We've landed a chain of pool shops that wants a corded robot pool cleaner under its own name, 20,000 a year. It has to scrub and vacuum the floor and walls up to the waterline, in tiled, plastered and lined pools down to 2.5 m, and take leaves, sand and fine dust. Their customers are often older people, so keep it under 6.5 kg dry. It must drain as it's lifted out and be emptied without tools. The shops repair these in a back room with hand screwdrivers, so wear parts have to come off that way. Their shelf bay takes 430 mm wide, 470 long and 220 high, cable aside.

The poolside supply already exists: 24 V, 125 W continuous, 150 W for a few seconds. It comes with 15.5 m of floating cable, 7 mm thick, with two power cores and one for commands. I want at least 12 m³/h through a clean filter, 12 m/min of travel and room for 1.5 litres of dirt. What's electrical must be IP68 at full depth. The cable has to stand the 100 N pull of IEC 60335-1, and the lifting point 120 N, for when someone hauls it out full. A child's finger (take 8.6 mm) mustn't reach the pump, even with the thing open for emptying.

We're a plastics moulder with a small hand-assembly line. We don't glue and we don't paint, so please don't design anything that needs either.

# The design

**What a wall asks of a cleaner**

On the floor nearly anything drives. On a wall, nothing presses the robot to the tiles except what it makes itself. Foam floats high in the nose and motors low in the hull bring the weight under water to an estimated 0.35 kg, or 3.4 N. The pump's jet supplies the hold. At 14 m³/h through a 68 mm bore its thrust is 1000 × 0.0039² / 0.0036 = 4.2 N.

A jet square to the wall would need a grip of 3.4 / 4.2 = 0.81. If louvres lean it 20° rearward, it gives 3.9 N of hold and 1.4 N of lift, and the grip needed falls to (3.4 − 1.4) / 3.9 = 0.5. I lean it.

With so little hold, every contact must drive. Four wheels with one driven axle would use about half the hold and need a grip near 1. Two rubber tracks drive the whole length from one gear train a side, and a speed difference steers.

**Brush, basket, pump: one behind the other**

The choice is between stacking the basket on the motors and lining them up. The motor box is 91 mm high from rib foot to lid, and the basket 139 mm: 230 mm stacked, over the 220 mm limit. A shallower basket would lose filter area in its walls. So the brush comes first, then the basket, then the sealed motor box with the pump on top.

A filter opened from below would have the owner turn over a machine full of water. This basket lifts out under a rear-hinged cover.

The tracks end at 357 mm behind the front axle and the handle at 353 mm, so the robot can rear up through 90° on its tracks. In front the brush leads the tracks by 3 mm, and the band's nose stays 2 mm behind them.

**Water path and filter**

Dirt enters a 149 × 21 mm slot, where 14 m³/h means 1.2 m/s. It passes a silicone non-return flap into the basket. Four PP frames stand against the walls, each with coarse mesh welded to one face and felt on pegs on the other. Their panes open 46,500 mm², so water crosses the felt at about 0.08 m/s. It then flows over the motor box and out at the top.

The PP-GF30 impeller has four blades in an ASA duct with guide vanes. Its motor gives 0.22 N m at 2,800 rpm, 65 W. I shape the blades for 15 m³/h and expect about 14 after the loss in the cable.

Louvres leave gaps of 6.3 mm. Inside, a ring of ribs round the pump's intake leaves at most 7.8 mm at its narrowest, which will stop an 8.6 mm finger with the basket out too, once the ribs' free tips are tied.

**One dry box**

Three separately sealed motors would each need a housing and a cable joint under water. One PC-ABS box holds all three motors and the board, with three shaft seals, a cable gland and an EPDM cord under fourteen screws.

At 2.5 m the water presses with 0.0245 MPa. The outer floor ribs carry most, a 29 mm strip over 122 mm: 0.0245 × 29 × 122² / 8 = 1,320 N mm. On a section of 2 × 18 mm that is 12 MPa. The pump motor loses about 82 − 65 = 17 W, which an aluminium plate spreads over the wet lid.

**Track drive**

Each side has a bought 36 mm gearmotor of 1.4 N m at 67 rpm. A 15-tooth PBT-GF30 pinion drives two 54-tooth acetal idlers inside the arm, and these turn the 24-tooth ring on the front wheel. Driving the rear wheel would be shorter, but then the brush's power would have to pass through the track.

- Speed: 67 × 15 / 24 = 42 rpm; times 339 mm at the track's cord, 14.2 m/min.
- Torque: 1.4 × 24 / 15, less a fifth lost in wet gears, is 1.8 N m, or 33 N of pull. I allow 0.6 N m for the brush and 0.5 N m for cable drag.
- Peak: the driver cuts off at 1.3 A, which gives 2.9 N m at the wheel. The pinion then sees 2.3 N m / 11.25 mm = 200 N, about 58 MPa at the tooth root.

The pinion's hub runs in a bush right beside its teeth. The wheels turn on 10 mm stainless axles, pressed into the arm and held at the outer end by the side cover.

A polyester ply sets the track's length. The wheelbase stretches it by 4.2 mm in 933, which at 50 N per 1 % is 23 N. Driving forward at 33 N, most of the loop is on the tight side, and the slack end is left almost loose. The 4.5 mm teeth keep the track in step there, so I leave out a tensioner.

**Brush**

The right wheel's ring drives the brush through one intermediate gear, at 67 rpm. Its fin tips, on a 90 mm circle, move at 19 m/min against 14 of travel, so when the robot drives forward they scrub and throw dirt toward the inlet. They reach 1 mm below the tread. The finned TPE skin snaps round a PVC pipe with eight prongs and changes without tools.

**How the pieces are made**

At 20,000 a year the shells, gears and basket are injection moulded, in coloured plastic that needs no paint. ASA suits the sun-exposed shells. Cored holes and ribs taper by 0.6°, and the chassis needs a slide for each arm. Tracks, seal and flaps are pressed in rubber or silicone. Axles are headed from stainless 316, motor brackets and pump plate are stamped, and mesh and felt are die-cut. Motors, bearings, shaft seals, the bushes of wheels and pinions, gland and screws are bought.

**Cable**

The cable leaves through a bend relief pointing 45° up. A screwed clamp pinches it by 1.4 mm ahead of the gland, so a pull stops at the chassis. Inside, leads of 170 to 220 mm let the lid lie beside the box while they are plugged in.

**Assembly and repair**

Bearings go into the box and its lid first. Each motor shaft is then drawn into its bearing against a tubular anvil on the inner ring, and only afterwards is the seal pressed in; a seal fitted earlier would cover that ring. The closed unit is leak-tested, gets its impeller and duct, and goes into the chassis. Brush, gears, wheels, tracks and side covers follow, then band, grille, basket and cover.

Four screws free a side cover, and the track then slides off. The gears' stainless sleeves and the pinions' bushes slide out by hand too, where press fits would need a puller. Left free to turn, they would wear the studs and bosses, so a key at each stud's root fits a slot in the sleeve, and two lugs on each boss fit notches in the bush's flange. Gear washers and pinions shut them in. A bush can still slide out 1.5 mm before it meets the pinion's teeth, and would pass lugs lower than that, so they stand 2 mm high. The pill-shaped button opens the cover with about 9 N: two springs of 0.4 N/mm, compressed by 11 mm.

**Check against the brief**

- Size: met, 380 × 418 × 195 mm in a bay of 430 × 470 × 220.
- Mass: not shown yet. The budget is 5.7 kg: motor unit 2.0, running gear 1.2, chassis 0.9, band, cover and handle 0.7, brush 0.35, basket 0.35, small parts 0.2. The parts as sized come to an estimated 6.0 kg, cable aside, which is too near 6.5 for an estimate: I must total the solids and weigh the first mouldings.
- Power: to be tested, since even clean filters leave only 2 W to spare. 3.4 + 2 × 0.8 A and 3 W of electronics make 123 W; with both tracks at cut-off, 147 W. A full filter may load the pump about a tenth more and pass both limits, at 131 and 155 W. The driver therefore slows the pump whenever the robot's whole draw would pass 125 W, or 150 W for a few seconds, which costs some flow and wall hold as the filter fills: to be tested.
- Travel: to be tested; 14.2 m/min at 24 V, and about 13.3 if the cable loses 1.5 V. That loss is a guess, and 3.7 V would leave just 12, so I need the cores' cross-section from the buyer.
- Flow: to be tested; about 14 m³/h expected.
- Dirt: met, about 2 litres against 1.5 (215 × 75 × 136 mm, less 0.2 for the inlet's chimney).
- Leaves, sand and fine dust: to be tested; the felt's pore size has still to be specified.
- Lifting, 120 N: met. The handle's bar sees 5 MPa (120 × 154 / 4 over 990 mm³), the roots of its four bosses 11 MPa; ASA yields near 40.
- Cable pull, 100 N: to be tested; it rests on the clamp's bite.
- IP68 at 2.5 m: to be tested.
- Finger guard: missed. The gaps are 7.8 mm at most, but the ribs end free 0.5 mm below the duct, and one or two newtons sideways spread them to 8.6. The duct's flange needs sockets for their tips, which aren't in the model yet.
- Walls and waterline: to be tested on each surface. The grip of 0.5 leaves out the drag of water and cable; if the tracks slip, the floats or the louvres' lean must change.
- Draining: to be tested. Eight slots of 15 × 24 mm open in the floor, and eight of 15 × 12 mm behind the brush.
- Emptying without tools, no glue or paint: met. Button, basket and lid clips work by hand, and the pieces are screwed, snapped, pressed or welded together.
- Repair by screwdriver: met for tracks, wheels, gears, gear sleeves, pinion bushes and brush; missed for the shaft seals and the ball bearings behind them, which are press fits. Before release both need screwed carriers with their own O-rings, since a loose seal would leak. The carriers' screws, grooves and room have still to be worked out: at the track drives only 0.5 mm lies between the seal's boss and the pinion. The model doesn't have these carriers.

The trade-offs, some of them still open:

- Wall hold falls as the filter fills, because the jet weakens. The wall tests must include a full one.
- At the peak pull of 54 N the slack run goes loose, and only the track's 4.5 mm teeth keep it in step. If they jump in a stall test, it needs a tensioner after all.
- The hull has no gaskets, so some water bypasses the inlet, and the flow must be measured there.
- The brush leaves 78 mm unswept at each side, which overlapping lanes must cover.
- The latch springs are stainless 304 and may pit in chlorinated water. They must change to 316 before release.

design.py (build123d, millimetres) builds the pieces and their assembly, and ends with product, the parts list, where each made piece names the folder of its shop programs. Its other words: bodies: what moves as one, the first standing still; joins: how the copies of a body hold; joints: a tree, each at 0 in the pose drawn; after: joints that move first; holds_by: the pair that keeps a setting, or hand, or load; stops: copies that meet at the end of a range; couples: gears, screws, belts and cables; followers: pushed along until they touch; rolls: how it runs on the floor; springs: their two ends; cables: drawn only; order: each copy with the way it comes from, and how far; show: about six seconds of the product at work; comes_out: pulls right out; along: threaded on before the wire is fixed; in_place: wound, tied or threaded where it sits; limbs: a latch, tab or flap that bends as part of its piece; yearly: how many are made in a year; spec: the ratings, loads, sizes and flows of such a product; aside: pushed off its place meanwhile; drives: what moves each axis. Part 1 of 3:

FILE: design.py
"""Corded, tracked robotic pool cleaner. x runs across it, y from the brush to the rear, z up; the front wheels turn about y = 0."""

import functools
import math

from build123d import *


WALL = 2.5  # of the housings
DRAFT = math.tan(math.radians(0.6))
SEAT_LAND = 2.8  # the length of a press seat that goes without draft
SIDES = (-1, 1)
ON_BASE = (Align.CENTER, Align.CENTER, Align.MIN)

# Thread-forming screws: diameter, pilot hole, clearance hole, boss
BIG_SCREW, BIG_PILOT, BIG_CLEAR, BIG_BOSS = 4.2, 3.3, 4.6, 9
MID_SCREW, MID_PILOT, MID_CLEAR, MID_BOSS = 3.5, 2.8, 3.9, 7.5
SMALL_SCREW, SMALL_PILOT, SMALL_CLEAR, SMALL_BOSS = 2.9, 2.3, 3.2, 6.5
M3_CLEAR, M4_CLEAR, M4_TAP_DRILL, SCREW_WELL = 3.4, 4.5, 3.3, 9.6

# Tracks
WIDTH, TRACK_W, AXLE_Z = 380, 36, 58
TRACK_IN = WIDTH / 2 - TRACK_W
BELT_IN, BELT_CORD, BELT_OUT = 52, 54, 55.5  # radii round a wheel
WHEEL_POCKETS, STRAIGHT_TEETH = 32, 28
TRACK_PITCH = 2 * math.pi * BELT_CORD / WHEEL_POCKETS
TRACK_SPAN = STRAIGHT_TEETH * TRACK_PITCH
# The tracks end behind body, handle and cable exit, so that the robot rears up through 90 degrees on them alone.
WHEELBASE = 299
PLY_W, PLY_T, NOSE_W, NOSE_EVERY = 32, 0.8, 1.5, 4  # the cord ply, and the grooves of the noses that carry it in the mould
CLEAT_PHASE = 9  # degrees by which the foremost cleat stands above the axle
CLEAT_FOOT, CLEAT_TOP, CLEAT_PAD, CLEAT_RIB_PITCH, CLEAT_BEVEL = 7.6, 6, 1.5, 2.1, 4
LUG_FOOT, LUG_TOP, LUG_H, LUG_W = 5.8, 3.8, 4.5, 28  # the teeth inside the track

# Wheels and axles
WHEEL_X, WHEEL_WEB, WHEEL_W, WHEEL_HUB, WHEEL_HUB_L, WHEEL_SPOKES = TRACK_IN + 0.5, 3, 31.5, 17.5, 26.5, 6
POCKET_MOUTH, POCKET_FLOOR, POCKET_R, WHEEL_RIM_R = 7, 4.6, 47.2, 45
AXLE_D, AXLE_PLAY, AXLE_SHANK, AXLE_SHANK_L, AXLE_X, AXLE_L, AXLE_TAP, AXLE_DRILL = 10, 0.06, 8, 18, 153, 31, 10, 13
AXLE_BOSS, AXLE_CHAMFER = 15, 0.5
WHEEL_BUSH = (10, 12, 6, 18)  # bore, outside, length and flange of an ISO 3547 bush
PINION_BUSH = (14, 16, 12, 22)

# Gears
MODULE, PRESSURE_ANGLE, BACKLASH, GEAR_W, ROOT_FILLET = 1.5, 20, 0.3, 8, 0.45
RING_TEETH = 24
IDLER_TEETH, PINION_TEETH = 54, 15  # the brush gear and its intermediate gear have the pinion's teeth
INNER_GEARS_X, OUTER_GEARS_X = 130.5, 140.5  # brush gear and wheel pass 1 mm apart when both float toward each other
STUD_D, STUD_END = 10, OUTER_GEARS_X + GEAR_W + 0.3  # the studs that carry loose gears
SLEEVE_D, SLEEVE_PLAY, IDLER_SLEEVE_L, BETWEEN_SLEEVE_L = 12, 0.2, 10, 18  # the gears run on stainless sleeves, which can be renewed
SLIDE_PLAY, KEY_W, SLEEVE_KEY, BUSH_KEY = 0.06, 2, 3, 2  # sleeves and pinion bushes slide in place by hand, and keys of these heights stop them from turning
IDLER_X, IDLER_HUB = 138.7, 17.5
FRONT_IDLER_Y = MODULE * (RING_TEETH + IDLER_TEETH) / 2
REAR_IDLER_Y = FRONT_IDLER_Y + MODULE * IDLER_TEETH
MOTOR_Y = REAR_IDLER_Y + MODULE * (IDLER_TEETH + PINION_TEETH) / 2
PINION_X, PINION_PLAY, PINION_BOSS, PINION_BOSS_END = 111.5, 0.2, 21, 138

# Brush
BRUSH_Y, BRUSH_R, BRUSH_L = -16, 45, 224
BRUSH_PRESS = 1  # the tabs reach this far below the tracks' tread, so that the floor bends them
BRUSH_Z = BRUSH_R - BRUSH_PRESS
FIN_ROWS, FIN_TABS, TAB_PITCH, TAB_W, TAB_FOOT_W, TAB_TIP, TAB_ROOT = 16, 9, 25.8, 20.4, 21.6, 1.4, 2.4
SKIN_R, TUBE_D, TUBE_WALL = 27.5, 50, 2.4  # 50 mm PVC pipe
PRONG_TURN, PRONG_WELL = 140, 4  # the row of hollow prongs, in degrees from the rear over the top
PRONG_PLACES = [k * TAB_PITCH for k in (-3.5, -1.5, 1.5, 3.5)]
PRONG_D, PRONG_HEAD, PRONG_L, PRONG_HEAD_L, PRONG_EDGE, SKIN_GAP = 6.5, 7.6, 3, 2.5, 16, 1  # PRONG_EDGE: degrees from the seam
SKIN_SEAM = PRONG_TURN - PRONG_EDGE
PRONGS = [(SKIN_SEAM + s * PRONG_EDGE, z) for s in SIDES for z in PRONG_PLACES]
PIN_D, PIN_L, PIN_X = 4, 8, 107  # a pin under the skin keys each cap to the tube
CAP_D, CAP_X = 56, 122.5
CAP_SPIGOT, CAP_SPIGOT_D, CAP_HUB, FLOOD_HOLE, FLOOD_R = 21, 44, 28, 5, 15.5  # the spigot clears the narrowest bore of such pipe
TUBE_L = 2 * (CAP_X - WALL)
SQUARE, SQUARE_L, JOURNAL_D, PIVOT_WELL, PIVOT_SCREW_L = 7.6, 10, 11, 5, 38
BRUSH_BUSH_D, BRUSH_BUSH_FLANGE, BRUSH_BUSH_X, BRUSH_BUSH_SEAT, BRUSH_BUSH_END, BRUSH_BUSH_TAIL = 15, 17, 123, 126.5, 130, 31
BRUSH_BUSH_KEY, BRUSH_BUSH_KEY_R = 3, 22  # a peg that keeps the bush from turning
BRUSH_OFFSET = math.hypot(BRUSH_Y, BRUSH_Z - AXLE_Z)
BRUSH_BEARING = math.degrees(math.atan2(BRUSH_Z - AXLE_Z, BRUSH_Y))
RING_MESH, BRUSH_MESH = MODULE * (RING_TEETH + PINION_TEETH) / 2, MODULE * PINION_TEETH
BETWEEN_BEARING = BRUSH_BEARING + math.degrees(math.acos((BRUSH_OFFSET**2 + RING_MESH**2 - BRUSH_MESH**2) / (2 * BRUSH_OFFSET * RING_MESH)))
BETWEEN_Y, BETWEEN_Z = RING_MESH * math.cos(math.radians(BETWEEN_BEARING)), AXLE_Z + RING_MESH * math.sin(math.radians(BETWEEN_BEARING))

# Chassis. Rows are height, half width, front, rear and corner radius
FLOOR_Z, SEAM_Z, SIDE_X, ARM_R, ARM_END, CHEEK_X, CHEEK_FRONT, CHEEK_TOP, HOOD_R = 11, 129, 129, 47, 151, 127, -27, 122, 54.5
TUB = [(FLOOR_Z, SIDE_X, -10.5, 302, 6), (106, SIDE_X, -12, 303.5, 6)]
RIM = [(124.5, 171.5, -55, 333, 33.5), (SEAM_Z, 172.5, -55.6, 333.6, 34)]
TUB_ROOM = [(FLOOR_Z + WALL, 125.7, -8, 299.5, 3.5), (107, 126.7, -9.5, 301, 3.5)]
RIM_ROOM = [(127, 169.6, -53, 331, 31.5), (SEAM_Z, 170, -53.2, 331.2, 31.5)]
COVE_KNEE = 120.5  # where the tub's wall and the rim's underside would meet without their blend
CHEEK_BLEND = 8  # the radius between each cheek and the front of the tub
TAIL_R = 22  # between the tub's floor and its rear wall
PAD_Z, BOX_Z, BOX_PAD_T = 19, 25, 5  # the basket hangs and the motor box stands this high
ARM_RIB_PITCH, ARM_RIB_T = 7, 2  # a pair of ribs ties each stud and axle to the skirt
CHEEK_PAD_R, CHEEK_PAD_T, BRACE_DROP = 26, 0.8, 57  # round the intermediate gear's stud; the rib behind that gear falls by these degrees
INLET_W, INLET_L, INLET_Y, COLLAR_L, COLLAR_Y, COLLAR_TOP, COLLAR_LEAD, COLLAR_WALL = 150, 22, 87.5, 34, 93.5, 35, 2, 2
FLAP_W, FLAP_L, NOSE_FLAP_L, FLAP_T, FLAP_STUDS, FLAP_STUD_PITCH, STUD_STEM, STUD_HOLE, STUD_HEAD = 160, 36, 24, 1.5, 4, 44, 3.5, 3.6, 4.8
FLAP_ROOT, FLAP_LAP, INLET_SWING, DRAIN_SWING, NOSE_SWING = 9, 3, 60, 18, 35  # the strip that the studs hold, and the free edge's lap
NOSE_DRAIN, FLOOR_DRAIN = (24, 93), (218, FLOOR_Z)  # y and z; the first, behind the brush, lies lowest when the robot hangs from its handle
DRAIN_SLOTS, DRAIN_PITCH, DRAIN_SLOT_W, DRAIN_ROOM, CHIMNEY_MOUTH_Y = 8, 18.5, 15, 1.5, -4
SCRAPER_Y, SCRAPER_W, SCRAPER_FOOT, SCRAPER_DROP = 122, 200, 14, 9
FLUSH_YS, FLUSH_W, FLUSH_DEEP = (30, 99, 170, 250), 18, 10  # gaps that let sand out of the arms
BAND_SCREWS = [(s * 133, y) for s in SIDES for y in (5, 150, 275)]
POST_FLOOR, POST_TOP = 117.5, 141
BOX_SCREWS = [(s * 85, y) for s in SIDES for y in (MOTOR_Y, 268)]
BOX_SPIGOT, BOX_SPIGOT_L, BOX_SPIGOT_PLAY = 7.5, 2, 0.15  # the two under the drive shafts line these up with the pinions' bushes
PANEL_POSTS = [((FRONT_IDLER_Y + REAR_IDLER_Y) / 2, s * 33) for s in SIDES]  # along and above the axles

# Trim: with the floats high in the nose and the motors low, the robot weighs about 0.35 kg under water and sinks upright
FLOAT_X, FLOAT_Y, FLOAT_Z, FLOAT_W, FLOAT_L, FLOAT_H, FLOAT_PEGS, FLOAT_PEG = 84, 8, 128, 70, 56, 26, 40, 4

# Side covers
PANEL_X, PANEL_R, PANEL_BEAD, PANEL_WELL, PANEL_SLOTS, PANEL_SLOT_PITCH = WIDTH / 2, 51.5, 1, 3.5, 5, 11  # the rim overlaps the track's teeth by 4 mm

# Band, cover and latch. The band's nose stays behind brush and tracks, so that these meet a wall first
DECK_Z = 157
BAND = [(SEAM_Z, 173, -56, 334, 34), (138, 168, -52, 331, 32), (148, 158.5, -43, 325.5, 29), (DECK_Z, 146, -32, 319, 26)]
BAND_ROOM = [(SEAM_Z, 170.3, -53.4, 331.4, 31.5), (138, 164.8, -49, 328.2, 29), (148, 154.7, -39.4, 322.6, 25.5), (DECK_Z, 141.7, -28, 315.9, 22)]
VENT_XS, VENT_D = (-142, -63, 63, 142), 1.8
AIR_HOLES, AIR_HOLE_D = [(s * 45, 305) for s in SIDES], 3  # let the air out from under the deck
SCOOP_X, SCOOP_Y, SCOOP_Z, SCOOP_L, SCOOP_R = 135, 78, 147, 50, 8  # room for a finger under the cover's rim
COAMING_Z, COAMING_T = 132.5, 2  # of the deck's ways for basket and duct
COVER_LAND = [(DECK_Z, 144.05, -30.45, 315.55, 25.05), (158.2, 144, -30.4, 315.5, 25)]
COVER = [COVER_LAND[1], (166, 127.5, 7, 312, 26), (177, 108, 70, 305, 27), (187, 90, 150, 296.5, 28), (190.5, 79, 181, 291.5, 28), (192.3, 62, 199, 287, 28)]
COVER_ROOM = [(z - 2.3, half - 0.8, front + 0.3, rear - 1.6, r - 0.8) for z, half, front, rear, r in COVER]
HINGE_X, HINGE_Y, HINGE_Z, EAR_T, EAR_R, EAR_PLAY, HINGE_PIN, HINGE_PIN_L, COVER_SWING = 80, 321, 162, 3.8, 4.5, 0.3, 4, 20, 100
BAND_EARS, COVER_EARS = ([s * HINGE_X + k * (EAR_T + EAR_PLAY) for s in SIDES for k in places] for places in ((-2, 0, 2), (-1, 1)))
HEEL_L, HEEL_T, EAR_RIB, EAR_RIB_ROOT = 12.5, 4, 130, 20  # the heel stops the open cover
PILL_W, PILL_H, PILL_Z, PILL_GAP, PILL_BEVEL, PILL_BEVEL_DEEP = 49, 14, 143, 0.5, 2, 1.2
PILL_FACE = ((-53.3, -7.5), (-48.1, 0), (-40.8, 7.5))  # y, and height above the pill's middle
BUTTON_REAR, BUTTON_WALL, BUTTON_TRAVEL, BUTTON_PLAY, WING_W, WING_T = -8, 2, 4, 0.35, 57, 2.5
HOOK_Y, HOOK_W, HOOK_T, HOOK_BARB, HOOK_TIP_Z, CATCH_Y, CATCH_L = -20.5, 10, 3, 3, 141, -17, 9
BARB_Z = PILL_Z + PILL_H / 2 - BUTTON_WALL - 0.4
SPRING_X, SPRING_D, SPRING_WIRE, SPRING_COILS, SPRING_L, SPRING_FREE = 14, 8, 0.6, 7, 20, 27
CRADLE_Z, CRADLE_FRONT, CRADLE_SCREW_X, CRADLE_SCREW_Y = PILL_Z - PILL_H / 2 - BUTTON_PLAY, -50.2, 38, -18
LATCH_ROOM_X, LATCH_ROOM_Y, LATCH_ROOM_T, WINDOW_END = 30.5, 16, 1.5, -33  # walls that shut the latch's openings off from the pump's suction
EJECTOR_Y, EJECTOR_Z, EJECTOR_D, EJECTOR_H, EJECTOR_FLANGE, EJECTOR_T, EJECTOR_TRAVEL = 7, 140.5, 11, 20.5, 14, 1.5, 4  # lifts the released cover by 3 mm
EJECTOR_SEAT = EJECTOR_Z + EJECTOR_H - EJECTOR_T - SPRING_L

# Handle, between the tracks' rear ends: it clears the floor at every pitch, and the wall in reverse
HANDLE_W, HANDLE_BAR, HANDLE_FRONT, HANDLE_REAR, HANDLE_Z, HANDLE_H, HANDLE_WALL, HANDLE_BEND, HANDLE_BAYS, HANDLE_BAY = 176, 22, 305.5, 353, 104, 18, 3, 16, 5, 26
HANDLE_SCREWS = [(s * (HANDLE_W - HANDLE_BAR) / 2, y) for s in SIDES for y in (313.5, 324.5)]

# Basket. It is the same either way round, and hangs by its ledge on a seat in the deck, on to which the pump draws it
BASKET_Y, BASKET_W, BASKET_L, BASKET_H, BASKET_WALL, BASKET_TAPER, BASKET_R = COLLAR_Y, 226, 86, DECK_Z + 0.5 - PAD_Z, 2, 1, 6
LEDGE_Z, LEDGE_W, LEDGE_L, CHIMNEY_H, CHIMNEY_PLAY = 124, 242, 107, 33, 0.2
BASKET_WAY, BASKET_SEAT = (LEDGE_W + 1.5, LEDGE_L + 1.5), (232, 99)
BAR_RIB_T, BAR_RIB_REACH, BAR_RIB_FOOT = 2.8, (BASKET_SEAT[1] - 1.5) / 2, 10  # behind the long walls' upright bars
WINDOW_H, LONG_WINDOW, SHORT_WINDOW, LONG_PANES, SHORT_PANES, MULLION = 106, 192, 52, 4, 2, 4
MESH_T, MESH_LAP, FELT_T, FELT_SQUEEZE, FRAME_T, FRAME_LAP, FRAME_RAIL, PANEL_CORNER, PEG_D, FELT_HOLE = 0.5, 3.5, 2, 0.3, 2.5, 7.5, 10, 3, 3.2, 3
WINDOW_Z = BASKET_WALL + 0.1 + FRAME_RAIL + WINDOW_H / 2
WEDGE_W, WEDGE_TIP, GUIDE_H, GUIDE_L, GUIDE_T = 3, 0.8, 100, 8, 1.2  # each filter panel wedges down between a wall and two corner guides
LID_SPIGOT, LID_EAR, GRIP_W, GRIP_H = 10, (250, 34), 90, 16
CLIP_X, CLIP_W, CLIP_T, CLIP_BARB, CLIP_TAB = 119.8, 20, 1.6, 0.8, 6.5

# Motor box
BOX_Y, BOX_W, BOX_L, BOX_R, BOX_WALL, BOX_TOP = 219, 188, 122, 6, 3, 104  # inside, at the mouth
FLANGE_W, FLANGE_T, GROOVE_AT, GROOVE_W, GROOVE_DEEP, CORD = 14, 4.4, 3.6, 3.8, 2.4, 3
LID_SCREWS = [(x, BOX_Y + s * (BOX_L / 2 + 9.5)) for s in SIDES for x in (-81, -27, 27, 81)] + [(s * (BOX_W / 2 + 9.5), y) for s in SIDES for y in (168, 215, 262)]
LID_TOP = BOX_TOP + BOX_WALL
FLOOR_RIBS, FLOOR_RIB_PITCH, FLOOR_RIB_T, FLOOR_RIB_FOOT, FLOOR_RIB_TOP = 6, 24, 2, 16, 34
BEARING_D, BEARING_W, SHAFT_D, SHAFT_FLAT, SHAFT_TAP = 22, 7, 8, 7, 10  # 608 ball bearing
BEARING_SEAT = BEARING_D - 0.08  # left as moulded: the plastic gives, and a seal or the pump plate shuts the ring in
SEAL_W, TRACK_SEAL_D, PUMP_SEAL_D, BEARING_X, SEAL_BOSS, SEAL_BOSS_END = 7, 22, 19, 96, 28, 111
SEAL_LEDGE_D, SEAL_LEDGE_T, SEAL_SINK = 15, 2, 1  # the ledge between the pump's bearing and its seal, which goes in from the wet side
PUMP_SEAL_Z = BOX_TOP + BEARING_W + SEAL_LEDGE_T
GEARMOTOR_X, GEARMOTOR_D, GEARMOTOR_L, GEARBOX_L, GEARMOTOR_PILOT, GEARMOTOR_PCD, GEARMOTOR_SHAFT, GEARMOTOR_CUT = 88, 36, 70, 38, 22, 28, 37, 14
SHEET, BRACKET_Z, BRACKET_W, BRACKET_FOOT, BRACKET_HOLE_X, BRACKET_HOLE_PITCH, BRACKET_HEAD, BRACKET_R = 1.21, 37, 60, 17, 77.5, 48, 17, 3
PLATE_W, PLATE_L, PLATE_R, PLATE_T, PLATE_HOLE_XS, PLATE_HOLE_Y, PILOT_PLAY = 176, 54, 4, 1.9, (50, 82), 20, 0.2
PUMP_Y, PUMP_Z, PUMP_D, PUMP_L, PUMP_PILOT, PUMP_PCD, PUMP_SHAFT, PUMP_CUT = 244, BOX_TOP - PLATE_T, 57, 56, 25, 38, 50, 16
HEAD_POCKET, HEAD_POCKET_H, PLATE_GRIP = 9, 3.7, 8.5
BOARD_Y, BOARD_Z, BOARD_W, BOARD_L, BOARD_R, BOARD_T, BOARD_HOLES = 251, 36, 154, 52, 3, 1.6, (144, 42)
BOARD_TOP = BOARD_Z + BOARD_T
TRACK_SOCKETS, PUMP_SOCKET, HALL_SOCKET, SUPPLY_SOCKET = (44, 231), (-49, 270), (-29, 272), (64, 242)
JST_VH_4, JST_VH_3, JST_XH_8, JST_PH_5 = (15.8, 8.5, 10.9, 16.5), (11.8, 8.5, 10.9, 16.5), (22.4, 5.8, 7, 9.8), (11.9, 4.5, 6, 8)  # width, depth, height and height with plug
SOCKET_WALL, SOCKET_FLOOR, PLUG_GRIP, VH_PITCH, VH_HOLE = 0.7, 2, 0.04, 3.96, 1.7
DRIER_Y, DRIER = 182, (FLOOR_RIB_PITCH - 1, 36, 10)
GLAND_AT, GLAND_HOLE, GLAND_WALL, GLAND_ROOM = (64, 242), 12.2, 2, 26  # M12 x 1.5 gland

# Pump
IMPELLER_Z, IMPELLER_R, IMPELLER_HUB, IMPELLER_H, BLADES, BLADE_SPAN, BLADE_Z = PUMP_Z + PUMP_SHAFT - PUMP_CUT, 33.4, 14.5, 19, 4, 70, 5
LEADING_PITCH, TRAILING_PITCH = 25, 65  # the leading edge meets the rated flow edge on
BLADE_FOIL = (0.35, 0.85, 1, 1, 0.85, 0.65, 0.5)  # shares of the full thickness, from the leading to the trailing edge
BLADE_MID = BLADE_Z + (LEADING_PITCH + TRAILING_PITCH) / 2 * BLADE_SPAN / 720
DUCT_Z, DUCT_TOP, DUCT_R, DUCT_FLANGE, DUCT_SCREW_R, VANES, VANE_H, VANE_SINK = COAMING_Z - WALL, 188.5, 34, 50, 44, 6, 14, 10
GRILLE_T, GRILLE_SKIRT, GRILLE_KEY, OUTLET_R = 3, 5, 4, 41
LOUVRES, LOUVRE_PITCH, LOUVRE_T, LOUVRE_DROP, LOUVRE_LEAN = 8, 8, 1.7, 9, 20  # they lean the jet rearward, so that it pushes the robot up a wall as well as on to it
GRILLE_HUB, GRILLE_HUB_H = 12, 6
GUARD_GAPS = 7  # in the pump's intake, from one post of the duct to the next

# Supply cable
CABLE_D, CABLE_X, CABLE_BEND = 7, 48, 21
EXIT_Y, EXIT_Z, EXIT_RISE, RELIEF_NECK, RELIEF_L, TURRET_W, TURRET_Y = 327.5, 148, 45, 12, 24, 24, 334
CLAMP_Y, CLAMP_Z, CLAMP_PITCH, CLAMP_W, CLAMP_T, CLAMP_BITE, SADDLE_PITCH, SADDLE_T = 305.5, 137, 20, 10, 3, 1.4, 6, 1.8
CLAMP_SCREWS = [(CABLE_X + s * CLAMP_PITCH / 2, CLAMP_Y) for s in SIDES]
PLUG_AT, PLUG_D, PLUG_L = (95, 450), 22, 55


def hull(rows, ruled=False):
    """A body lofted through rounded rectangles."""
    with BuildPart() as body:
        for z, half, front, rear, radius in rows:
            with BuildSketch(Plane.XY.offset(z)):
                with Locations((0, (front + rear) / 2)):
                    RectangleRounded(2 * half, rear - front, radius)
        loft(ruled=ruled)
    return body.part


def cove(low, high, knee):
    """The rows of the blend that sweeps out from an upright wall at the row low to the row high."""
    steps = [k / 10 for k in range(11)]
    return [(low[0] + 2 * t * (1 - t) * (knee - low[0]) + t * t * (high[0] - low[0]), *(a + t * t * (b - a) for a, b in zip(low[1:], high[1:]))) for t in steps]


def block(w, l, r, root, tip, slope=DRAFT):
    """A rounded block, w by l at the height root, that narrows toward the height tip."""
    less = slope * abs(tip - root)
    return hull([(root, w / 2, -l / 2, l / 2, r), (tip, w / 2 - less, less - l / 2, l / 2 - less, r - less)], ruled=True)


def post(d, root, tip, mode=Mode.ADD):
    """A boss or cored hole, d across at the height tip, that widens toward the height root."""
    wide = d / 2 + DRAFT * abs(tip - root)
    with Locations((0, 0, min(root, tip))):
        Cone(*((wide, d / 2) if root < tip else (d / 2, wide)), abs(tip - root), align=ON_BASE, mode=mode)


def rod(d, start, end, mode=Mode.ADD):
    with Locations((0, 0, min(start, end))):
        Cylinder(d / 2, abs(end - start), align=ON_BASE, mode=mode)


def bore(d, start, end):
    rod(d, start, end, Mode.SUBTRACT)


def lead_in(d, mouth, way, size=0.5):
    """A chamfer at the mouth of a bore that runs from there along way (1 or -1)."""
    with Locations((0, 0, mouth + way * size / 2)):
        Cone(*(d / 2 + size, d / 2)[::way], size, mode=Mode.SUBTRACT)


def cored(d, mouth, floor):
    """A cored hole, d across at its mouth."""
    post(d - 2 * DRAFT * abs(floor - mouth), mouth, floor, Mode.SUBTRACT)


def running_bore(d, start, end):
    """A bore that two pins form, d across where they meet."""
    for mouth in (start, end):
        post(d, mouth, (start + end) / 2, Mode.SUBTRACT)


def rib(length, thick, root, tip, mode=Mode.ADD, turn=0):
    """A drafted rib along x, thick at the height tip."""
    more = DRAFT * abs(tip - root)
    with Locations(Location((0, 0, (root + tip) / 2), (0, 0, turn)) * Rotation(90 if tip > root else -90, 0, 0)):
        Wedge(length + 2 * more, abs(tip - root), thick + 2 * more, more, more, length + more, thick + more, mode=mode)


def turned(*outline, mode=Mode.ADD):
    """Revolves an outline of radii and heights about z."""
    with BuildSketch(Plane.XZ, mode=Mode.PRIVATE) as section:
        Polygon(*outline, align=None)
    revolve(section.sketch, axis=Axis.Z, mode=mode)


def polar(radius, degrees):
    return radius * math.cos(math.radians(degrees)), radius * math.sin(math.radians(degrees))


def outboard(side, x=0.0, y=0.0, z=0.0, turn=0.0):
    """A place on the left (-1) or right (1) whose z points outward and whose x points rearward, then turns upward by turn."""
    return Plane(origin=(side * x, y, z), x_dir=(0, 1, 0), z_dir=(side, 0, 0)).location * Rotation(0, 0, side * turn)


def upside_down(x, y, z):
    return Location((x, y, z), (0, 180, 0))


def stadium(radius, x, span=WHEELBASE):
    """The outline round both wheels, at the height x above the plane of a side."""
    with BuildSketch(Plane.XY.offset(x)) as outline:
        with Locations((span / 2, 0)):
            SlotCenterToCenter(span, 2 * radius)
    return outline.sketch


def involute(teeth, z, less=0.0):
    """The face of a spur gear at the height z, with a tooth on +x, rounded roots and less taken off all round."""
    pitch_r = MODULE * teeth / 2
    base_r, tip_r, root_r = pitch_r * math.cos(math.radians(PRESSURE_ANGLE)), pitch_r + MODULE - less, pitch_r - 1.25 * MODULE - less
    unwound = lambda r: math.tan(a := math.acos(min(base_r / r, 1))) - a
    half = lambda r: math.degrees((math.pi * MODULE / 2 - BACKLASH / 2 - 2 * less) / (2 * pitch_r) + unwound(pitch_r) - unwound(r))
    foot_r, fillet_turn = root_r + ROOT_FILLET, math.degrees(ROOT_FILLET / root_r)
    flank = (max(base_r, foot_r), pitch_r + 0.1 * MODULE, tip_r)
    edges = []
    for k in range(teeth):
        at = lambda r, side, k=k, past=0: (*polar(r, k * 360 / teeth + side * (half(r) + past * fillet_turn)), z)
        edges += [Edge.make_three_point_arc(*(at(r, side) for r in flank)) for side in SIDES]
        edges += [Edge.make_line(at(foot_r, side), at(base_r, side)) for side in SIDES if foot_r < base_r]
        edges += [Edge.make_three_point_arc(at(foot_r, side), at(root_r + 0.3 * ROOT_FILLET, side, past=0.3), at(root_r, side, past=1)) for side in SIDES]
        edges += [Edge.make_line(at(tip_r, -1), at(tip_r, 1)), Edge.make_line(at(root_r, 1, past=1), at(root_r, -1, k + 1, 1))]
    return Face(Wire(edges))


def meshed(turn, teeth, mate, toward):
    """The turn of a gear with mate teeth that meshes with one of teeth, which stands at turn and sees it in the direction toward."""
    return toward + 180 - (180 - (toward - turn) * teeth) / mate


def flat_bore(deep):
    """The seat for an 8 mm motor shaft with its flat toward +x."""
    with BuildPart(mode=Mode.PRIVATE) as seat:
        post(SHAFT_D + 0.06, 0, deep)
        split(bisect_by=Plane(origin=(SHAFT_FLAT - SHAFT_D / 2 + 0.03, 0, deep), z_dir=(-1, 0, -DRAFT)), keep=Keep.TOP)
    add(seat.part, mode=Mode.SUBTRACT)


def square(side, root, tip):
    """A drafted square, side across at the height tip."""
    with BuildPart() as body:
        for z, more in ((root, 2 * DRAFT * abs(tip - root)), (tip, 0)):
            with BuildSketch(Plane.XY.offset(z)):
                Rectangle(side + more, side + more)
        loft(ruled=True)
    return body.part


def pull_through_studs(count=FLAP_STUDS):
    """A row of soft studs that pass a wall and spread behind it."""
    with GridLocations(FLAP_STUD_PITCH, 1, count, 1):
        rod(STUD_STEM, 0, WALL)
        with Locations((0, 0, WALL)):
            Cone(STUD_HEAD / 2, 1, 2.5, align=ON_BASE)


# ---------------------------------------------------------------- body


def brush_hood(radius, lean):
    """The room round the brush, across the whole chassis; its back leans rearward by lean on the way down."""
    with BuildPart() as hood:
        with BuildSketch(Plane.YZ):
            with BuildLine():
                arc = CenterArc((BRUSH_Y, BRUSH_Z), radius, 0, 90)
                Polyline(arc @ 1, (-ARM_R, BRUSH_Z + radius), (-ARM_R, 0), (BRUSH_Y + radius + lean, 0), arc @ 0)
            make_face()
        extrude(amount=WIDTH / 2, both=True)
    return hood.part


def tail_corner(less):
    """What the rounding takes off the tub's lower rear edge, or with less off its inside."""
    with BuildPart() as corner:
        with BuildSketch(Plane.YZ):
            with Locations((TUB[0][3] + 1 - TAIL_R, FLOOR_Z - 0.5 + TAIL_R)):
                Rectangle(2 * TAIL_R, 2 * TAIL_R, align=(Align.MIN, Align.MAX))
                Circle(TAIL_R - less, mode=Mode.SUBTRACT)
        extrude(amount=WIDTH / 2, both=True)
    return corner.part


def drain_recess(more):
    """The flat-topped recess in the brush's hood that holds the nose flap, grown by more."""
    (y, z), room = NOSE_DRAIN, DRAIN_ROOM + more
    return Location((0, y, 0)) * block(FLAP_W + 2 * room, NOSE_FLAP_L + 2 * room, 3 + more, z + more, BRUSH_Z, -DRAFT)


def cheek_face(z):
    return CHEEK_X - DRAFT * (z - FLOOR_Z)


def cheek_blend():
    """The hollow that runs up between the right cheek and the tub's front, and flares out under the overhang."""
    foot = BRUSH_Z + HOOD_R + 0.1
    upright = [(z, TUB[1][2] + DRAFT * (TUB[1][0] - z)) for z in (foot, foot + WALL, foot + 2 * WALL)]
    with BuildPart() as blend:
        for z, front in (*upright, *[(z, front) for z, _, front, _, _ in cove(TUB[1], RIM[0], COVE_KNEE)[:7]]):
            x, y = cheek_face(z) + 0.3, front + 0.5
            with BuildSketch(Plane.XY.offset(z)):
                with Locations((x - CHEEK_BLEND, y - CHEEK_BLEND)):
                    Rectangle(CHEEK_BLEND + 1, CHEEK_BLEND + 1.5, align=Align.MIN)
                    Circle(CHEEK_BLEND, mode=Mode.SUBTRACT)
        loft()
        split(bisect_by=Plane.XZ.offset(-CHEEK_FRONT - 0.3), keep=Keep.BOTTOM)
    return blend.part


def arm_housing():
    """The right arm: cheek, skirt round the gears, and the bosses and studs of wheels, gears and side cover."""
    with BuildPart() as cheek:
        with BuildSketch(Plane.YZ.offset(SIDE_X)):
            with Locations((WHEELBASE / 2, AXLE_Z)):
                SlotCenterToCenter(WHEELBASE, 2 * ARM_R)
            Polygon((CHEEK_FRONT + 1.5, AXLE_Z), (HOOD_R, AXLE_Z), (HOOD_R, CHEEK_TOP), (CHEEK_FRONT, CHEEK_TOP), align=None)
        extrude(amount=-2 * WALL)
        with BuildSketch(Plane.XZ):
            Polygon((0, 0), (cheek_face(0), 0), (cheek_face(SEAM_Z), SEAM_Z), (0, SEAM_Z), align=None)
        extrude(amount=WIDTH, both=True, mode=Mode.SUBTRACT)
    less = DRAFT * (ARM_END - SIDE_X)
    with BuildPart() as fittings:
        loft([stadium(ARM_R, SIDE_X), stadium(ARM_R - less, ARM_END)], ruled=True)
        loft([stadium(ARM_R - WALL - less / 2, SIDE_X), stadium(ARM_R - WALL + less / 2, ARM_END)], ruled=True, mode=Mode.SUBTRACT)
        with Locations(*[(y, -ARM_R, ARM_END) for y in FLUSH_YS]):
            Box(FLUSH_W, 4 * WALL, 2 * FLUSH_DEEP, mode=Mode.SUBTRACT)
        reach = ARM_R - WALL / 2
        with Locations(*[(y + s * ARM_RIB_PITCH / 2, 0) for y in (FRONT_IDLER_Y, REAR_IDLER_Y, WHEELBASE) for s in SIDES]):
            rib(2 * reach, ARM_RIB_T, SIDE_X, IDLER_X - 0.2, turn=90)
        with Locations(*[(s * ARM_RIB_PITCH / 2, (reach + AXLE_SHANK / 2) / 2) for s in SIDES]):
            rib(reach - AXLE_SHANK / 2, ARM_RIB_T, SIDE_X, IDLER_X - 0.2, turn=90)
        with Locations((0, 0), (WHEELBASE, 0)):
            post(AXLE_BOSS, SIDE_X, AXLE_X)
            bore(AXLE_SHANK - 0.08, AXLE_X - AXLE_SHANK_L - 1, AXLE_X)
            post(AXLE_SHANK - 1, AXLE_X, SIDE_X + 0.5, Mode.SUBTRACT)
            lead_in(AXLE_SHANK - 0.08, AXLE_X, -1, 0.4)
        with Locations((FRONT_IDLER_Y, 0), (REAR_IDLER_Y, 0)):
            gear_stud(IDLER_X - 0.2)
        with Locations(*PANEL_POSTS):
            post(BIG_BOSS, SIDE_X, ARM_END + 1.5)
            cored(BIG_PILOT, ARM_END + 1.5, SIDE_X + 0.5)
        with Locations((MOTOR_Y, 0)):
            post(PINION_BOSS, SIDE_X, PINION_BOSS_END)
            with PolarLocations(9.55, 2, 90):  # lugs for the notches in the bush's flange, higher than its end play and clear of the idler's teeth
                rib(1.7, KEY_W, PINION_BOSS_END - 1, PINION_BOSS_END + BUSH_KEY)
        with Locations((BRUSH_Y, BRUSH_Z - AXLE_Z)):
            rod(BRUSH_BUSH_D + 4, SIDE_X, BRUSH_BUSH_END)
    return cheek.part + outboard(1, z=AXLE_Z) * fittings.part


def cheek_brace():
    """Keeps the brush's gears in mesh when it jams: a pad under the intermediate gear's stud, and a rib from the axle's boss down to the skirt."""
    inside = ARM_R - WALL / 2
    start, end = AXLE_BOSS / 2 - 1, inside / math.sin(math.radians(BRACE_DROP))
    with BuildPart() as brace:
        with Locations((BETWEEN_Y, BETWEEN_Z - AXLE_Z)):
            rod(2 * CHEEK_PAD_R, SIDE_X, SIDE_X + CHEEK_PAD_T)
        extrude(stadium(inside, SIDE_X), CHEEK_PAD_T, mode=Mode.INTERSECT)
        bore(2 * start, SIDE_X, AXLE_X)
        with PolarLocations((start + end) / 2, 1, -BRACE_DROP):
            rib(end - start, ARM_RIB_T, SIDE_X, IDLER_X - 0.2)
    return outboard(1, z=AXLE_Z) * brace.part


def gear_stud(foot):
    """The stud of a loose gear, with a key for the sleeve that stands at the height foot; the screw that keeps the gear on reaches down past its root."""
    rod(STUD_D - SLIDE_PLAY, SIDE_X, STUD_END - 0.5)
    with Locations((0, 0, STUD_END - 0.5)):
        Cone((STUD_D - SLIDE_PLAY) / 2, STUD_D / 2 - 0.5, 0.5, align=ON_BASE)
    rib(SLEEVE_D - 0.6, KEY_W, SIDE_X, foot + SLEEVE_KEY)
    cored(BIG_PILOT, STUD_END, SIDE_X + 0.5)


def chassis_room():
    """The flooded inside of the chassis, with all that stands in it left out."""
    collar = (INLET_W + 2 * COLLAR_WALL, COLLAR_L + 2 * COLLAR_WALL, 1 + COLLAR_WALL, COLLAR_TOP - COLLAR_LEAD)
    with BuildPart() as room:
        add([hull(TUB_ROOM, True), hull(cove(TUB_ROOM[1], RIM_ROOM[0], COVE_KNEE + WALL + 0.3)), hull(RIM_ROOM, True)])
        add([brush_hood(HOOD_R + WALL, 1), drain_recess(WALL), tail_corner(WALL)], mode=Mode.SUBTRACT)
        with Locations((0, COLLAR_Y)):
            add(block(*collar, FLOOR_Z, -DRAFT), mode=Mode.SUBTRACT)
            add(block(*collar, COLLAR_TOP, 0.5), mode=Mode.SUBTRACT)
            add(block(INLET_W, COLLAR_L, 1, COLLAR_TOP, FLOOR_Z + WALL))
        with Locations(*BOX_SCREWS):
            post(SCREW_WELL + 2 * WALL, FLOOR_Z, BOX_Z, Mode.SUBTRACT)
        for x, y in BOX_SCREWS:  # ribs to the side walls keep the motor box in line with the pinions when the pump sucks at the floor
            with Locations(((x + math.copysign(SIDE_X, x)) / 2, y)):
                rib(SIDE_X - abs(x), 1.8, FLOOR_Z, BOX_Z - 0.5, Mode.SUBTRACT)
        with Locations(*[(s * (FLOAT_X + FLOAT_PEGS / 4), FLOAT_Y - FLOAT_L / 4) for s in SIDES]):  # ribs under the floats
            rib(FLOAT_L / 2, 1.5, BRUSH_Z + HOOD_R - 6, FLOAT_Z, Mode.SUBTRACT, 90)
        with Locations(*BAND_SCREWS):
            post(BIG_BOSS, TUB[1][0], POST_TOP + 1, Mode.SUBTRACT)
        with Locations(*CLAMP_SCREWS):
            post(BIG_BOSS, TUB[1][0], CLAMP_Z, Mode.SUBTRACT)
        with Locations(*[(CABLE_X, CLAMP_Y + s * SADDLE_PITCH / 2) for s in SIDES]):
            rib(CLAMP_PITCH, SADDLE_T, TUB[1][0], CLAMP_Z, Mode.SUBTRACT)
        with Locations(*HANDLE_SCREWS):
            post(BIG_BOSS, HANDLE_Z, SEAM_Z - 0.5, Mode.SUBTRACT)
    return room.part


def vents():
    """The notches in the seam between band and chassis."""
    with BuildPart() as notches:
        with BuildSketch(Plane.XZ.offset(-BAND_ROOM[0][2] - 4)):
            with Locations(*[(x, SEAM_Z) for x in VENT_XS]):
                Circle(VENT_D / 2)
        extrude(amount=10)
    return notches.part


@functools.cache
def make_chassis():
    arm, blend = arm_housing(), cheek_blend()
    with BuildPart() as chassis:
        add([hull(TUB, True), hull(cove(TUB[1], RIM[0], COVE_KNEE)), hull(RIM, True)])
        add([brush_hood(HOOD_R, 0.6), drain_recess(0), tail_corner(0)], mode=Mode.SUBTRACT)
        for right in (arm, blend):
            add([right, mirror(right, Plane.YZ, mode=Mode.PRIVATE)])
        add(cheek_brace())
        with Locations(outboard(1, 0, BETWEEN_Y, BETWEEN_Z)):
            rod(AXLE_BOSS, SIDE_X, INNER_GEARS_X - 0.2)
            gear_stud(INNER_GEARS_X - 0.2)
        with Locations(*HANDLE_SCREWS):
            post(BIG_BOSS, RIM[0][0], HANDLE_Z)
        with Locations(*HANDLE_SCREWS[::2]):
            rib(2 * (HANDLE_SCREWS[0][1] - TUB[0][3]), 1.6, RIM[0][0], HANDLE_Z, turn=90)
        add([chassis_room(), vents()], mode=Mode.SUBTRACT)
        with Locations(*[(CABLE_X, CLAMP_Y + s * SADDLE_PITCH / 2) for s in SIDES]):  # the saddle of the cable's clamp
            rib(CLAMP_PITCH, SADDLE_T, SEAM_Z, CLAMP_Z)
        with BuildSketch(Plane.XZ.offset(-CLAMP_Y)):
            with Locations((CABLE_X, CLAMP_Z)):
                Circle(CABLE_D / 2)
        extrude(amount=CLAMP_W / 2, both=True, mode=Mode.SUBTRACT)
        with Locations((CABLE_X, TURRET_Y - WALL / 2 - 0.3)):  # fills the band's slot under the cable
            rib(CABLE_D - 0.2, 1.8, SEAM_Z, EXIT_Z - TURRET_Y + EXIT_Y - 0.5)
        for places, top in ((BAND_SCREWS, POST_TOP + 1), (CLAMP_SCREWS, CLAMP_Z)):
            with Locations(*places):
                post(BIG_BOSS, SEAM_Z, top)
                cored(BIG_PILOT, top, POST_FLOOR)
        with Locations(*HANDLE_SCREWS):
            cored(BIG_PILOT, HANDLE_Z, SEAM_Z - WALL)
        with Locations(*BOX_SCREWS):
            post(SCREW_WELL, FLOOR_Z, BOX_Z - BOX_PAD_T, Mode.SUBTRACT)
            post(BIG_CLEAR, BOX_Z, FLOOR_Z, Mode.SUBTRACT)
        with BuildSketch(Plane.XY.offset(BOX_Z)):  # a hole and a slot for the motor box's spigots
            with Locations(BOX_SCREWS[0]):
                Circle((BOX_SPIGOT + BOX_SPIGOT_PLAY) / 2)
            with Locations(BOX_SCREWS[2]):
                SlotCenterToCenter(1, BOX_SPIGOT + BOX_SPIGOT_PLAY)
        extrude(amount=-BOX_SPIGOT_L - 0.2, mode=Mode.SUBTRACT)
        with BuildSketch(Plane.XY.offset(FLOOR_Z)):  # inlet, and holes for the scraper's studs
            with Locations((0, INLET_Y)):
                RectangleRounded(INLET_W - 1, INLET_L - 1, 1)
            with Locations((0, SCRAPER_Y)), GridLocations(FLAP_STUD_PITCH, 1, FLAP_STUDS, 1):
                Circle(STUD_HOLE / 2)
        extrude(amount=WALL, mode=Mode.SUBTRACT)
        for (y, z), length in ((NOSE_DRAIN, NOSE_FLAP_L), (FLOOR_DRAIN, FLAP_L)):
            with BuildSketch(Plane.XY.offset(z)):
                with Locations((0, y + (FLAP_LAP - FLAP_ROOT) / 2)), GridLocations(DRAIN_PITCH, 1, DRAIN_SLOTS, 1):
                    RectangleRounded(DRAIN_SLOT_W, length - FLAP_ROOT - FLAP_LAP, 2)
                with Locations((0, y + (length - FLAP_ROOT) / 2)), GridLocations(FLAP_STUD_PITCH, 1, FLAP_STUDS, 1):
                    Circle(STUD_HOLE / 2)
            extrude(amount=WALL, mode=Mode.SUBTRACT)
        with Locations(*[outboard(s, 0, MOTOR_Y, AXLE_Z) for s in SIDES]):
            bore(PINION_BUSH[1] + SLIDE_PLAY, BRUSH_BUSH_X, PINION_BOSS_END)
            lead_in(PINION_BUSH[1] + SLIDE_PLAY, PINION_BOSS_END, -1)
        with Locations(*[outboard(s, 0, BRUSH_Y, BRUSH_Z) for s in SIDES]):
            bore(BRUSH_BUSH_D, BRUSH_BUSH_X, BRUSH_BUSH_END)
        with Locations(*[outboard(s, 0, BRUSH_Y, BRUSH_Z - BRUSH_BUSH_KEY_R) for s in SIDES]):
            bore(BRUSH_BUSH_KEY + 0.3, BRUSH_BUSH_X, SIDE_X + CHEEK_PAD_T)
    return chassis.part


def pill_place(y=0.0):
    """The pill's middle, with z pointing forward."""
    return Plane(origin=(0, y, PILL_Z), x_dir=(1, 0, 0), z_dir=(0, -1, 0))


def pill_window(more=0.0, start=BAND[0][2] - 4):
    """The button's opening from y = start inward, grown by more, with a bevel that follows the band's slope."""
    (low, _), (middle, _), (high, top) = PILL_FACE
    face = lambda up: middle + (high - low) / 2 * up / top + ((high + low) / 2 - middle) * (up / top) ** 2

    def outline(grow, y):
        ends = [[(s * ((PILL_W - PILL_H) / 2 + out), y(s * up), PILL_Z + s * up) for out, up in (polar(PILL_H / 2 + PILL_GAP + grow + more, turn) for turn in range(-90, 91, 15))] for s in SIDES]
        return Wire([Edge.make_spline(ends[0]), Edge.make_line(ends[0][-1], ends[1][0]), Edge.make_spline(ends[1]), Edge.make_line(ends[1][-1], ends[0][0])])

    rim = PILL_BEVEL + 0.5
    return Solid.make_loft([outline(rim, lambda up: start), outline(rim, lambda up: face(up) - 0.4 + more), outline(0, lambda up: face(up) + PILL_BEVEL_DEEP + more), outline(0, lambda up: WINDOW_END)], ruled=True)


def cable_place():
    """The cable's exit, with z pointing up and rearward."""
    return Plane(origin=(CABLE_X, EXIT_Y, EXIT_Z), x_dir=(1, 0, 0), z_dir=(0, *polar(1, EXIT_RISE)))


def cable_turret(less):
    """The sloping seat of the bend relief in the band's rear slope."""
    with BuildPart() as turret:
        with Locations((CABLE_X, TURRET_Y - TURRET_W / 2 - 0.1)):
            add(block(TURRET_W - 2 * less, TURRET_W - 2 * less, 3.5 - less, SEAM_Z, DECK_Z - 1))
        split(bisect_by=cable_place().offset(-less), keep=Keep.BOTTOM)
    return turret.part


def cable_slot():
    """Opens that seat downward, and so lets the band come off the cable."""
    with BuildPart() as slot:
        with Locations((CABLE_X, TURRET_Y)):
            rib(CABLE_D + 0.1, 2 * (TURRET_Y - EXIT_Y), SEAM_Z, EXIT_Z)
    return slot.part


def band_ear():
    """One of the band's hinge ears, about x = 0."""
    with BuildPart() as ear:
        with BuildSketch(Plane.YZ):
            with Locations((HINGE_Y, HINGE_Z)):
                Circle(EAR_R)
            Polygon((HINGE_Y - EAR_R, HINGE_Z), (HINGE_Y - EAR_R - 0.2, PILL_Z), (HINGE_Y + HEEL_L + 0.3, SEAM_Z + 0.3), (HINGE_Y + HEEL_L, HINGE_Z - HEEL_T / 2), (HINGE_Y + EAR_R, HINGE_Z), align=None)
        extrude(amount=EAR_T, both=True)
        with Locations((0, HINGE_Y)):
            rib(3 * HEEL_L, EAR_T - 0.2, SEAM_Z, HINGE_Z + 2 * EAR_R, Mode.INTERSECT, 90)
    return ear.part


def finger_scoops(more):
    """The hollows in the band's flanks, grown by more."""
    with BuildPart() as scoops:
        with Locations(*[(s * (SCOOP_X + SCOOP_L / 2), SCOOP_Y) for s in SIDES]):
            add(block(SCOOP_L + 2 * more, SCOOP_L + 2 * more, SCOOP_R + more, DECK_Z + 1, SCOOP_Z - more, 5 * DRAFT))
    return scoops.part


def latch_walls():
    """Stand round the latch, from the deck down to the cradle, and guide the button from above."""
    under, front = DECK_Z - WALL, BAND[0][2]
    with BuildPart() as walls:
        with Locations(*[(s * (LATCH_ROOM_X + LATCH_ROOM_T / 2), (front + LATCH_ROOM_Y + LATCH_ROOM_T) / 2) for s in SIDES]):
            rib(LATCH_ROOM_Y + LATCH_ROOM_T - front, LATCH_ROOM_T, under, CRADLE_Z, turn=90)
        with Locations((0, LATCH_ROOM_Y + LATCH_ROOM_T / 2)):
            rib(2 * LATCH_ROOM_X + LATCH_ROOM_T, LATCH_ROOM_T, under, CRADLE_Z)
        with Locations(*[(s * SPRING_X, (front + BUTTON_REAR + BUTTON_TRAVEL) / 2) for s in SIDES]):
            rib(BUTTON_REAR + BUTTON_TRAVEL - front, 1.5, under, PILL_Z + PILL_H / 2 + BUTTON_PLAY, turn=90)
    return walls.part

@functools.cache
def make_band():
    under, nose, tail = DECK_Z - WALL, BASKET_Y + BASKET_WAY[1] / 2 + 3 * COAMING_T, BAND[0][3]
    with BuildPart() as ribs:  # they carry the open cover's load forward from the hinges
        with Locations(*[(x, (nose + tail) / 2) for x in BAND_EARS]):
            rib(tail - nose, 1.3, under, COAMING_Z, turn=90)
        split(bisect_by=Plane(origin=(0, nose, under - 1), z_dir=(0, under - COAMING_Z, HINGE_Y - EAR_RIB_ROOT - nose)), keep=Keep.TOP)
    with BuildPart() as room:
        add([hull(BAND_ROOM), cable_turret(WALL)])
        split(bisect_by=Plane.XY.offset(under), keep=Keep.BOTTOM)
        add([ribs.part, finger_scoops(WALL), latch_walls()], mode=Mode.SUBTRACT)
    with BuildPart() as band:
        add([hull(BAND), cable_turret(0)])
        add(finger_scoops(0), mode=Mode.SUBTRACT)
        with Locations(*[(x, 0) for x in BAND_EARS]):
            add(band_ear())
        with Locations(*[(s * HINGE_X, HINGE_Y + HEEL_L - 1.7) for s in SIDES]):  # what the open cover's heels lean on
            rib(4 * EAR_T, 3, SEAM_Z + 0.3, HINGE_Z - HEEL_T / 2)
        add(room.part, mode=Mode.SUBTRACT)
        with Locations(*[outboard(s, HINGE_X, HINGE_Y, HINGE_Z) for s in SIDES]):
            bore(HINGE_PIN - 0.05, -3 * EAR_T, 3 * EAR_T)
        with Locations(*BAND_SCREWS):
            post(SCREW_WELL + 4.4, under, POST_TOP)
            post(SCREW_WELL, DECK_Z, POST_TOP + 1 + WALL, Mode.SUBTRACT)
            bore(BIG_BOSS + 0.4, POST_TOP, POST_TOP + 1)
            bore(BIG_CLEAR, POST_TOP, DECK_Z)
        with Locations(*[(s * CRADLE_SCREW_X, CRADLE_SCREW_Y) for s in SIDES]):
            post(MID_BOSS, under, CRADLE_Z)
            cored(MID_PILOT, CRADLE_Z, under)
        with Locations((0, EJECTOR_Y)):
            post(EJECTOR_FLANGE + 1, under, EJECTOR_Z + EJECTOR_T + EJECTOR_TRAVEL)
            post(EJECTOR_D + 0.25, EJECTOR_Z, DECK_Z, Mode.SUBTRACT)
        with Locations(*[(s * (FLOAT_X + k * FLOAT_PEGS / 2), FLOAT_Y) for s in SIDES for k in SIDES]):
            post(FLOAT_PEG - 0.4, under, under - 10)
        with Locations((0, BASKET_Y)):  # coamings stiffen the deck against the pump's suction
            add(block(*(size + 2 * COAMING_T for size in BASKET_WAY), BASKET_R + COAMING_T, under, COAMING_Z))
            add(block(*BASKET_WAY, BASKET_R, DECK_Z, PAD_Z + LEDGE_Z), mode=Mode.SUBTRACT)
            add(block(*BASKET_SEAT, BASKET_R + 2, PAD_Z + LEDGE_Z, COAMING_Z, 0), mode=Mode.SUBTRACT)
            add(block(*(size - 0.5 for size in BASKET_WAY), BASKET_R, COAMING_Z, PAD_Z + LEDGE_Z - WALL), mode=Mode.SUBTRACT)
        with Locations((0, PUMP_Y)):  # this one stands on the duct's flange
            post(2 * (DUCT_R + WALL + 1 + COAMING_T), under, COAMING_Z)
            post(2 * (DUCT_R + WALL + 1.2), COAMING_Z, DECK_Z, Mode.SUBTRACT)
        with BuildSketch(Plane.XY.offset(under)):  # ways for air and hook
            with Locations(*AIR_HOLES):
                Circle(AIR_HOLE_D / 2)
            with Locations((0, HOOK_Y + (HOOK_T + HOOK_BARB) / 2)):
                RectangleRounded(HOOK_W + 3, HOOK_T + HOOK_BARB + 3, 1)
        extrude(amount=WALL, mode=Mode.SUBTRACT)
        add([pill_window(), vents(), cable_slot()], mode=Mode.SUBTRACT)
        with Locations(cable_place()):
            bore(RELIEF_NECK, -2 * WALL, 1)
    return band.part


@functools.cache
def make_cover():
    with BuildPart() as ribs:  # they taper off, and so spread the ears' load over the roof
        with Locations(*[(x, HINGE_Y - EAR_R - EAR_RIB / 2) for x in COVER_EARS]):
            rib(EAR_RIB, 1.5, COVER[-1][0], HINGE_Z - EAR_R, turn=90)
        split(bisect_by=Plane(origin=(0, HINGE_Y - EAR_R - EAR_RIB_ROOT, HINGE_Z - EAR_R), z_dir=(0, COVER[-1][0] - HINGE_Z + EAR_R, EAR_RIB - EAR_RIB_ROOT)), keep=Keep.TOP)
    with BuildPart() as room:
        add(hull(COVER_ROOM))
        add(ribs.part, mode=Mode.SUBTRACT)
    with BuildPart() as cover:
        add([hull(COVER_LAND, True), hull(COVER)])
        with BuildSketch(*[Plane.YZ.offset(x) for x in COVER_EARS]):  # hinge ears with their heels
            with Locations((HINGE_Y, HINGE_Z)):
                Circle(EAR_R)
                Rectangle(HEEL_L, HEEL_T, rotation=COVER_SWING, align=(Align.MIN, Align.CENTER))
            Polygon((HINGE_Y, HINGE_Z - EAR_R), (HINGE_Y - 2, HINGE_Z + HEEL_L - 0.2), (HINGE_Y - 23, HINGE_Z + HEEL_L + 4), (HINGE_Y - 23, HINGE_Z - EAR_R), align=None)
        extrude(amount=EAR_T / 2, both=True)
        add(room.part, mode=Mode.SUBTRACT)
        with Locations(*[outboard(s, HINGE_X, HINGE_Y, HINGE_Z) for s in SIDES]):
            bore(HINGE_PIN + 0.3, -2 * EAR_T, 2 * EAR_T)
        with Locations((0, HOOK_Y + HOOK_T / 2)):
            rib(HOOK_W, HOOK_T - 0.3, COVER_LAND[1][0] + 0.8, HOOK_TIP_Z)
        with BuildSketch(Plane.YZ):  # the barb, with a ramp that pushes the button back
            Polygon((HOOK_Y + 1, HOOK_TIP_Z), (HOOK_Y + HOOK_T - 0.2, HOOK_TIP_Z), (HOOK_Y + HOOK_T + HOOK_BARB, BARB_Z - 1), (HOOK_Y + HOOK_T + HOOK_BARB, BARB_Z), (HOOK_Y + 1, BARB_Z), align=None)
            with Locations((HOOK_Y + 1, DECK_Z)):  # the hook's gusset
                Rectangle(HOOK_T + HOOK_BARB - 0.8, WALL, align=Align.MIN)
        extrude(amount=HOOK_W / 2 - 0.5, both=True)
        with Locations((0, EJECTOR_Y)), PolarLocations(0, 2, angular_range=180):  # the ejector pushes here
            rib(EJECTOR_D - 3, 1.3, EJECTOR_Z + EJECTOR_H + 3.8, EJECTOR_Z + EJECTOR_H)
        with Locations((0, PUMP_Y)):
            bore(2 * OUTLET_R, DUCT_TOP - 3, DUCT_TOP + 10)
    return cover.part


def button_body(less):
    """The button's outside, or with less its hollow; z points forward from its rear end."""
    length = BUTTON_REAR - BAND[0][2]
    with BuildPart() as body:
        for z, more in ((0, 0), (length, -DRAFT * length)):
            with BuildSketch(Plane.XY.offset(z)):
                SlotOverall(PILL_W + 2 * (more - less) + 0.6, PILL_H + 2 * (more - less) + 0.4)
        loft(ruled=True)
        with BuildSketch(Plane.YZ):
            with BuildLine():
                face = ThreePointArc(*[(up, BUTTON_REAR - y - 1.3 * less) for y, up in PILL_FACE])
                Polyline(face @ 1, ((face @ 1).X, length + 1), ((face @ 0).X, length + 1), face @ 0)
            make_face()
        extrude(amount=PILL_W, both=True, mode=Mode.SUBTRACT)
        if not less:  # the rounded edge leads the nose back into its window
            fillet(body.faces().filter_by(GeomType.CYLINDER).sort_by(Axis.Z)[-1].edges(), 0.6)
    return body.part


def make_button():
    seat = SPRING_L - BUTTON_TRAVEL
    with BuildPart() as hollow:
        add(button_body(BUTTON_WALL))
        with Locations(*[(s * SPRING_X, 0) for s in SIDES]):  # spring seats and their tongues
            rib(PILL_H, 1.3, BUTTON_REAR - BAND[0][2], seat, Mode.SUBTRACT, 90)
            rib(SPRING_D - 2 * SPRING_WIRE - 0.8, 1.1, seat, seat - 7, Mode.SUBTRACT, 90)
    with BuildPart() as button:
        add(button_body(0))
        Box(WING_W, PILL_H - 5, WING_T, align=ON_BASE)
        add(hollow.part, mode=Mode.SUBTRACT)
        with Locations((0, PILL_H / 2, BUTTON_REAR - CATCH_Y + CATCH_L / 2)):
            Box(HOOK_W + 3, 3 * BUTTON_WALL, CATCH_L, mode=Mode.SUBTRACT)
    return button.part


def make_latch_cradle():
    """Carries the button right up to its window, stops it both ways, seats the springs and shuts the latch's room from below; z = 0 is its floor."""
    back, shoulder, tall, rear = BUTTON_REAR + BUTTON_TRAVEL, BUTTON_REAR - WING_T - 0.08, PILL_H - 3, LATCH_ROOM_Y + LATCH_ROOM_T + 1
    nose, seat = CRADLE_FRONT + 9, EJECTOR_SEAT - CRADLE_Z
    with BuildPart() as cradle:
        with BuildSketch():
            with Locations((0, (CRADLE_FRONT + rear) / 2)):
                RectangleRounded(2 * CRADLE_SCREW_X + 12, rear - CRADLE_FRONT, 3)
            with Locations(*[(s * CRADLE_SCREW_X, CRADLE_SCREW_Y) for s in SIDES]):
                Circle(MID_CLEAR / 2, mode=Mode.SUBTRACT)
        extrude(amount=-WALL)
        with Locations((0, back + 1.07)):
            rib(WING_W, 2, 0, tall)
        with Locations(*[(s * (PILL_W / 2 + 1.5), (nose + shoulder) / 2) for s in SIDES]):
            rib(shoulder - nose, 2, 0, tall, turn=90)
        with Locations((0, EJECTOR_Y)), PolarLocations(0, 2, angular_range=180):
            rib(SPRING_D + 2, 1.6, 0, seat)
            rib(SPRING_D - 2 * SPRING_WIRE - 0.8, 1.3, seat, seat + 5)
    return cradle.part


def make_ejector():
    """A cap over a spring; its flange stops under the deck."""
    with BuildPart() as cap:
        rod(EJECTOR_FLANGE, 0, EJECTOR_T)
        post(EJECTOR_D - 0.1, 0, EJECTOR_H)
        fillet(cap.edges().sort_by(Axis.Z)[-1], 1)
        post(SPRING_D + 0.3, 0, EJECTOR_H - EJECTOR_T, Mode.SUBTRACT)
    return cap.part


def make_latch_spring():
    with BuildPart() as spring:
        rod(SPRING_D, 0, SPRING_L)
        bore(SPRING_D - 2 * SPRING_WIRE, 0, SPRING_L)
    return spring.part


def handle_bow(less, top):
    """The handle's outside, or with less its hollow; z = 0 is its top."""
    half, lean = HANDLE_BAR / 2 - less, DRAFT * 2 * HANDLE_H
    with BuildPart() as bow:
        with BuildLine() as path:
            middle, rear = (HANDLE_W - HANDLE_BAR) / 2, HANDLE_REAR - HANDLE_BAR / 2
            FilletPolyline((-middle, HANDLE_FRONT + less), (-middle, rear), (middle, rear), (middle, HANDLE_FRONT + less), radius=HANDLE_BEND)
        with BuildSketch(Plane.XZ.offset(-HANDLE_FRONT - less)) as section:
            with Locations((-middle, 0)):
                Polygon((-half, -HANDLE_H), (half, -HANDLE_H), (half - lean, top), (lean - half, top), align=None)
            fillet(section.vertices().group_by(Axis.Y)[-1], 5.5 - less)
        sweep(path=path.line)
        ends = Plane(origin=(0, HANDLE_FRONT + less, -HANDLE_H), z_dir=(0, 1, -2 * DRAFT))
        split(bisect_by=ends, keep=Keep.TOP)
    return bow.part
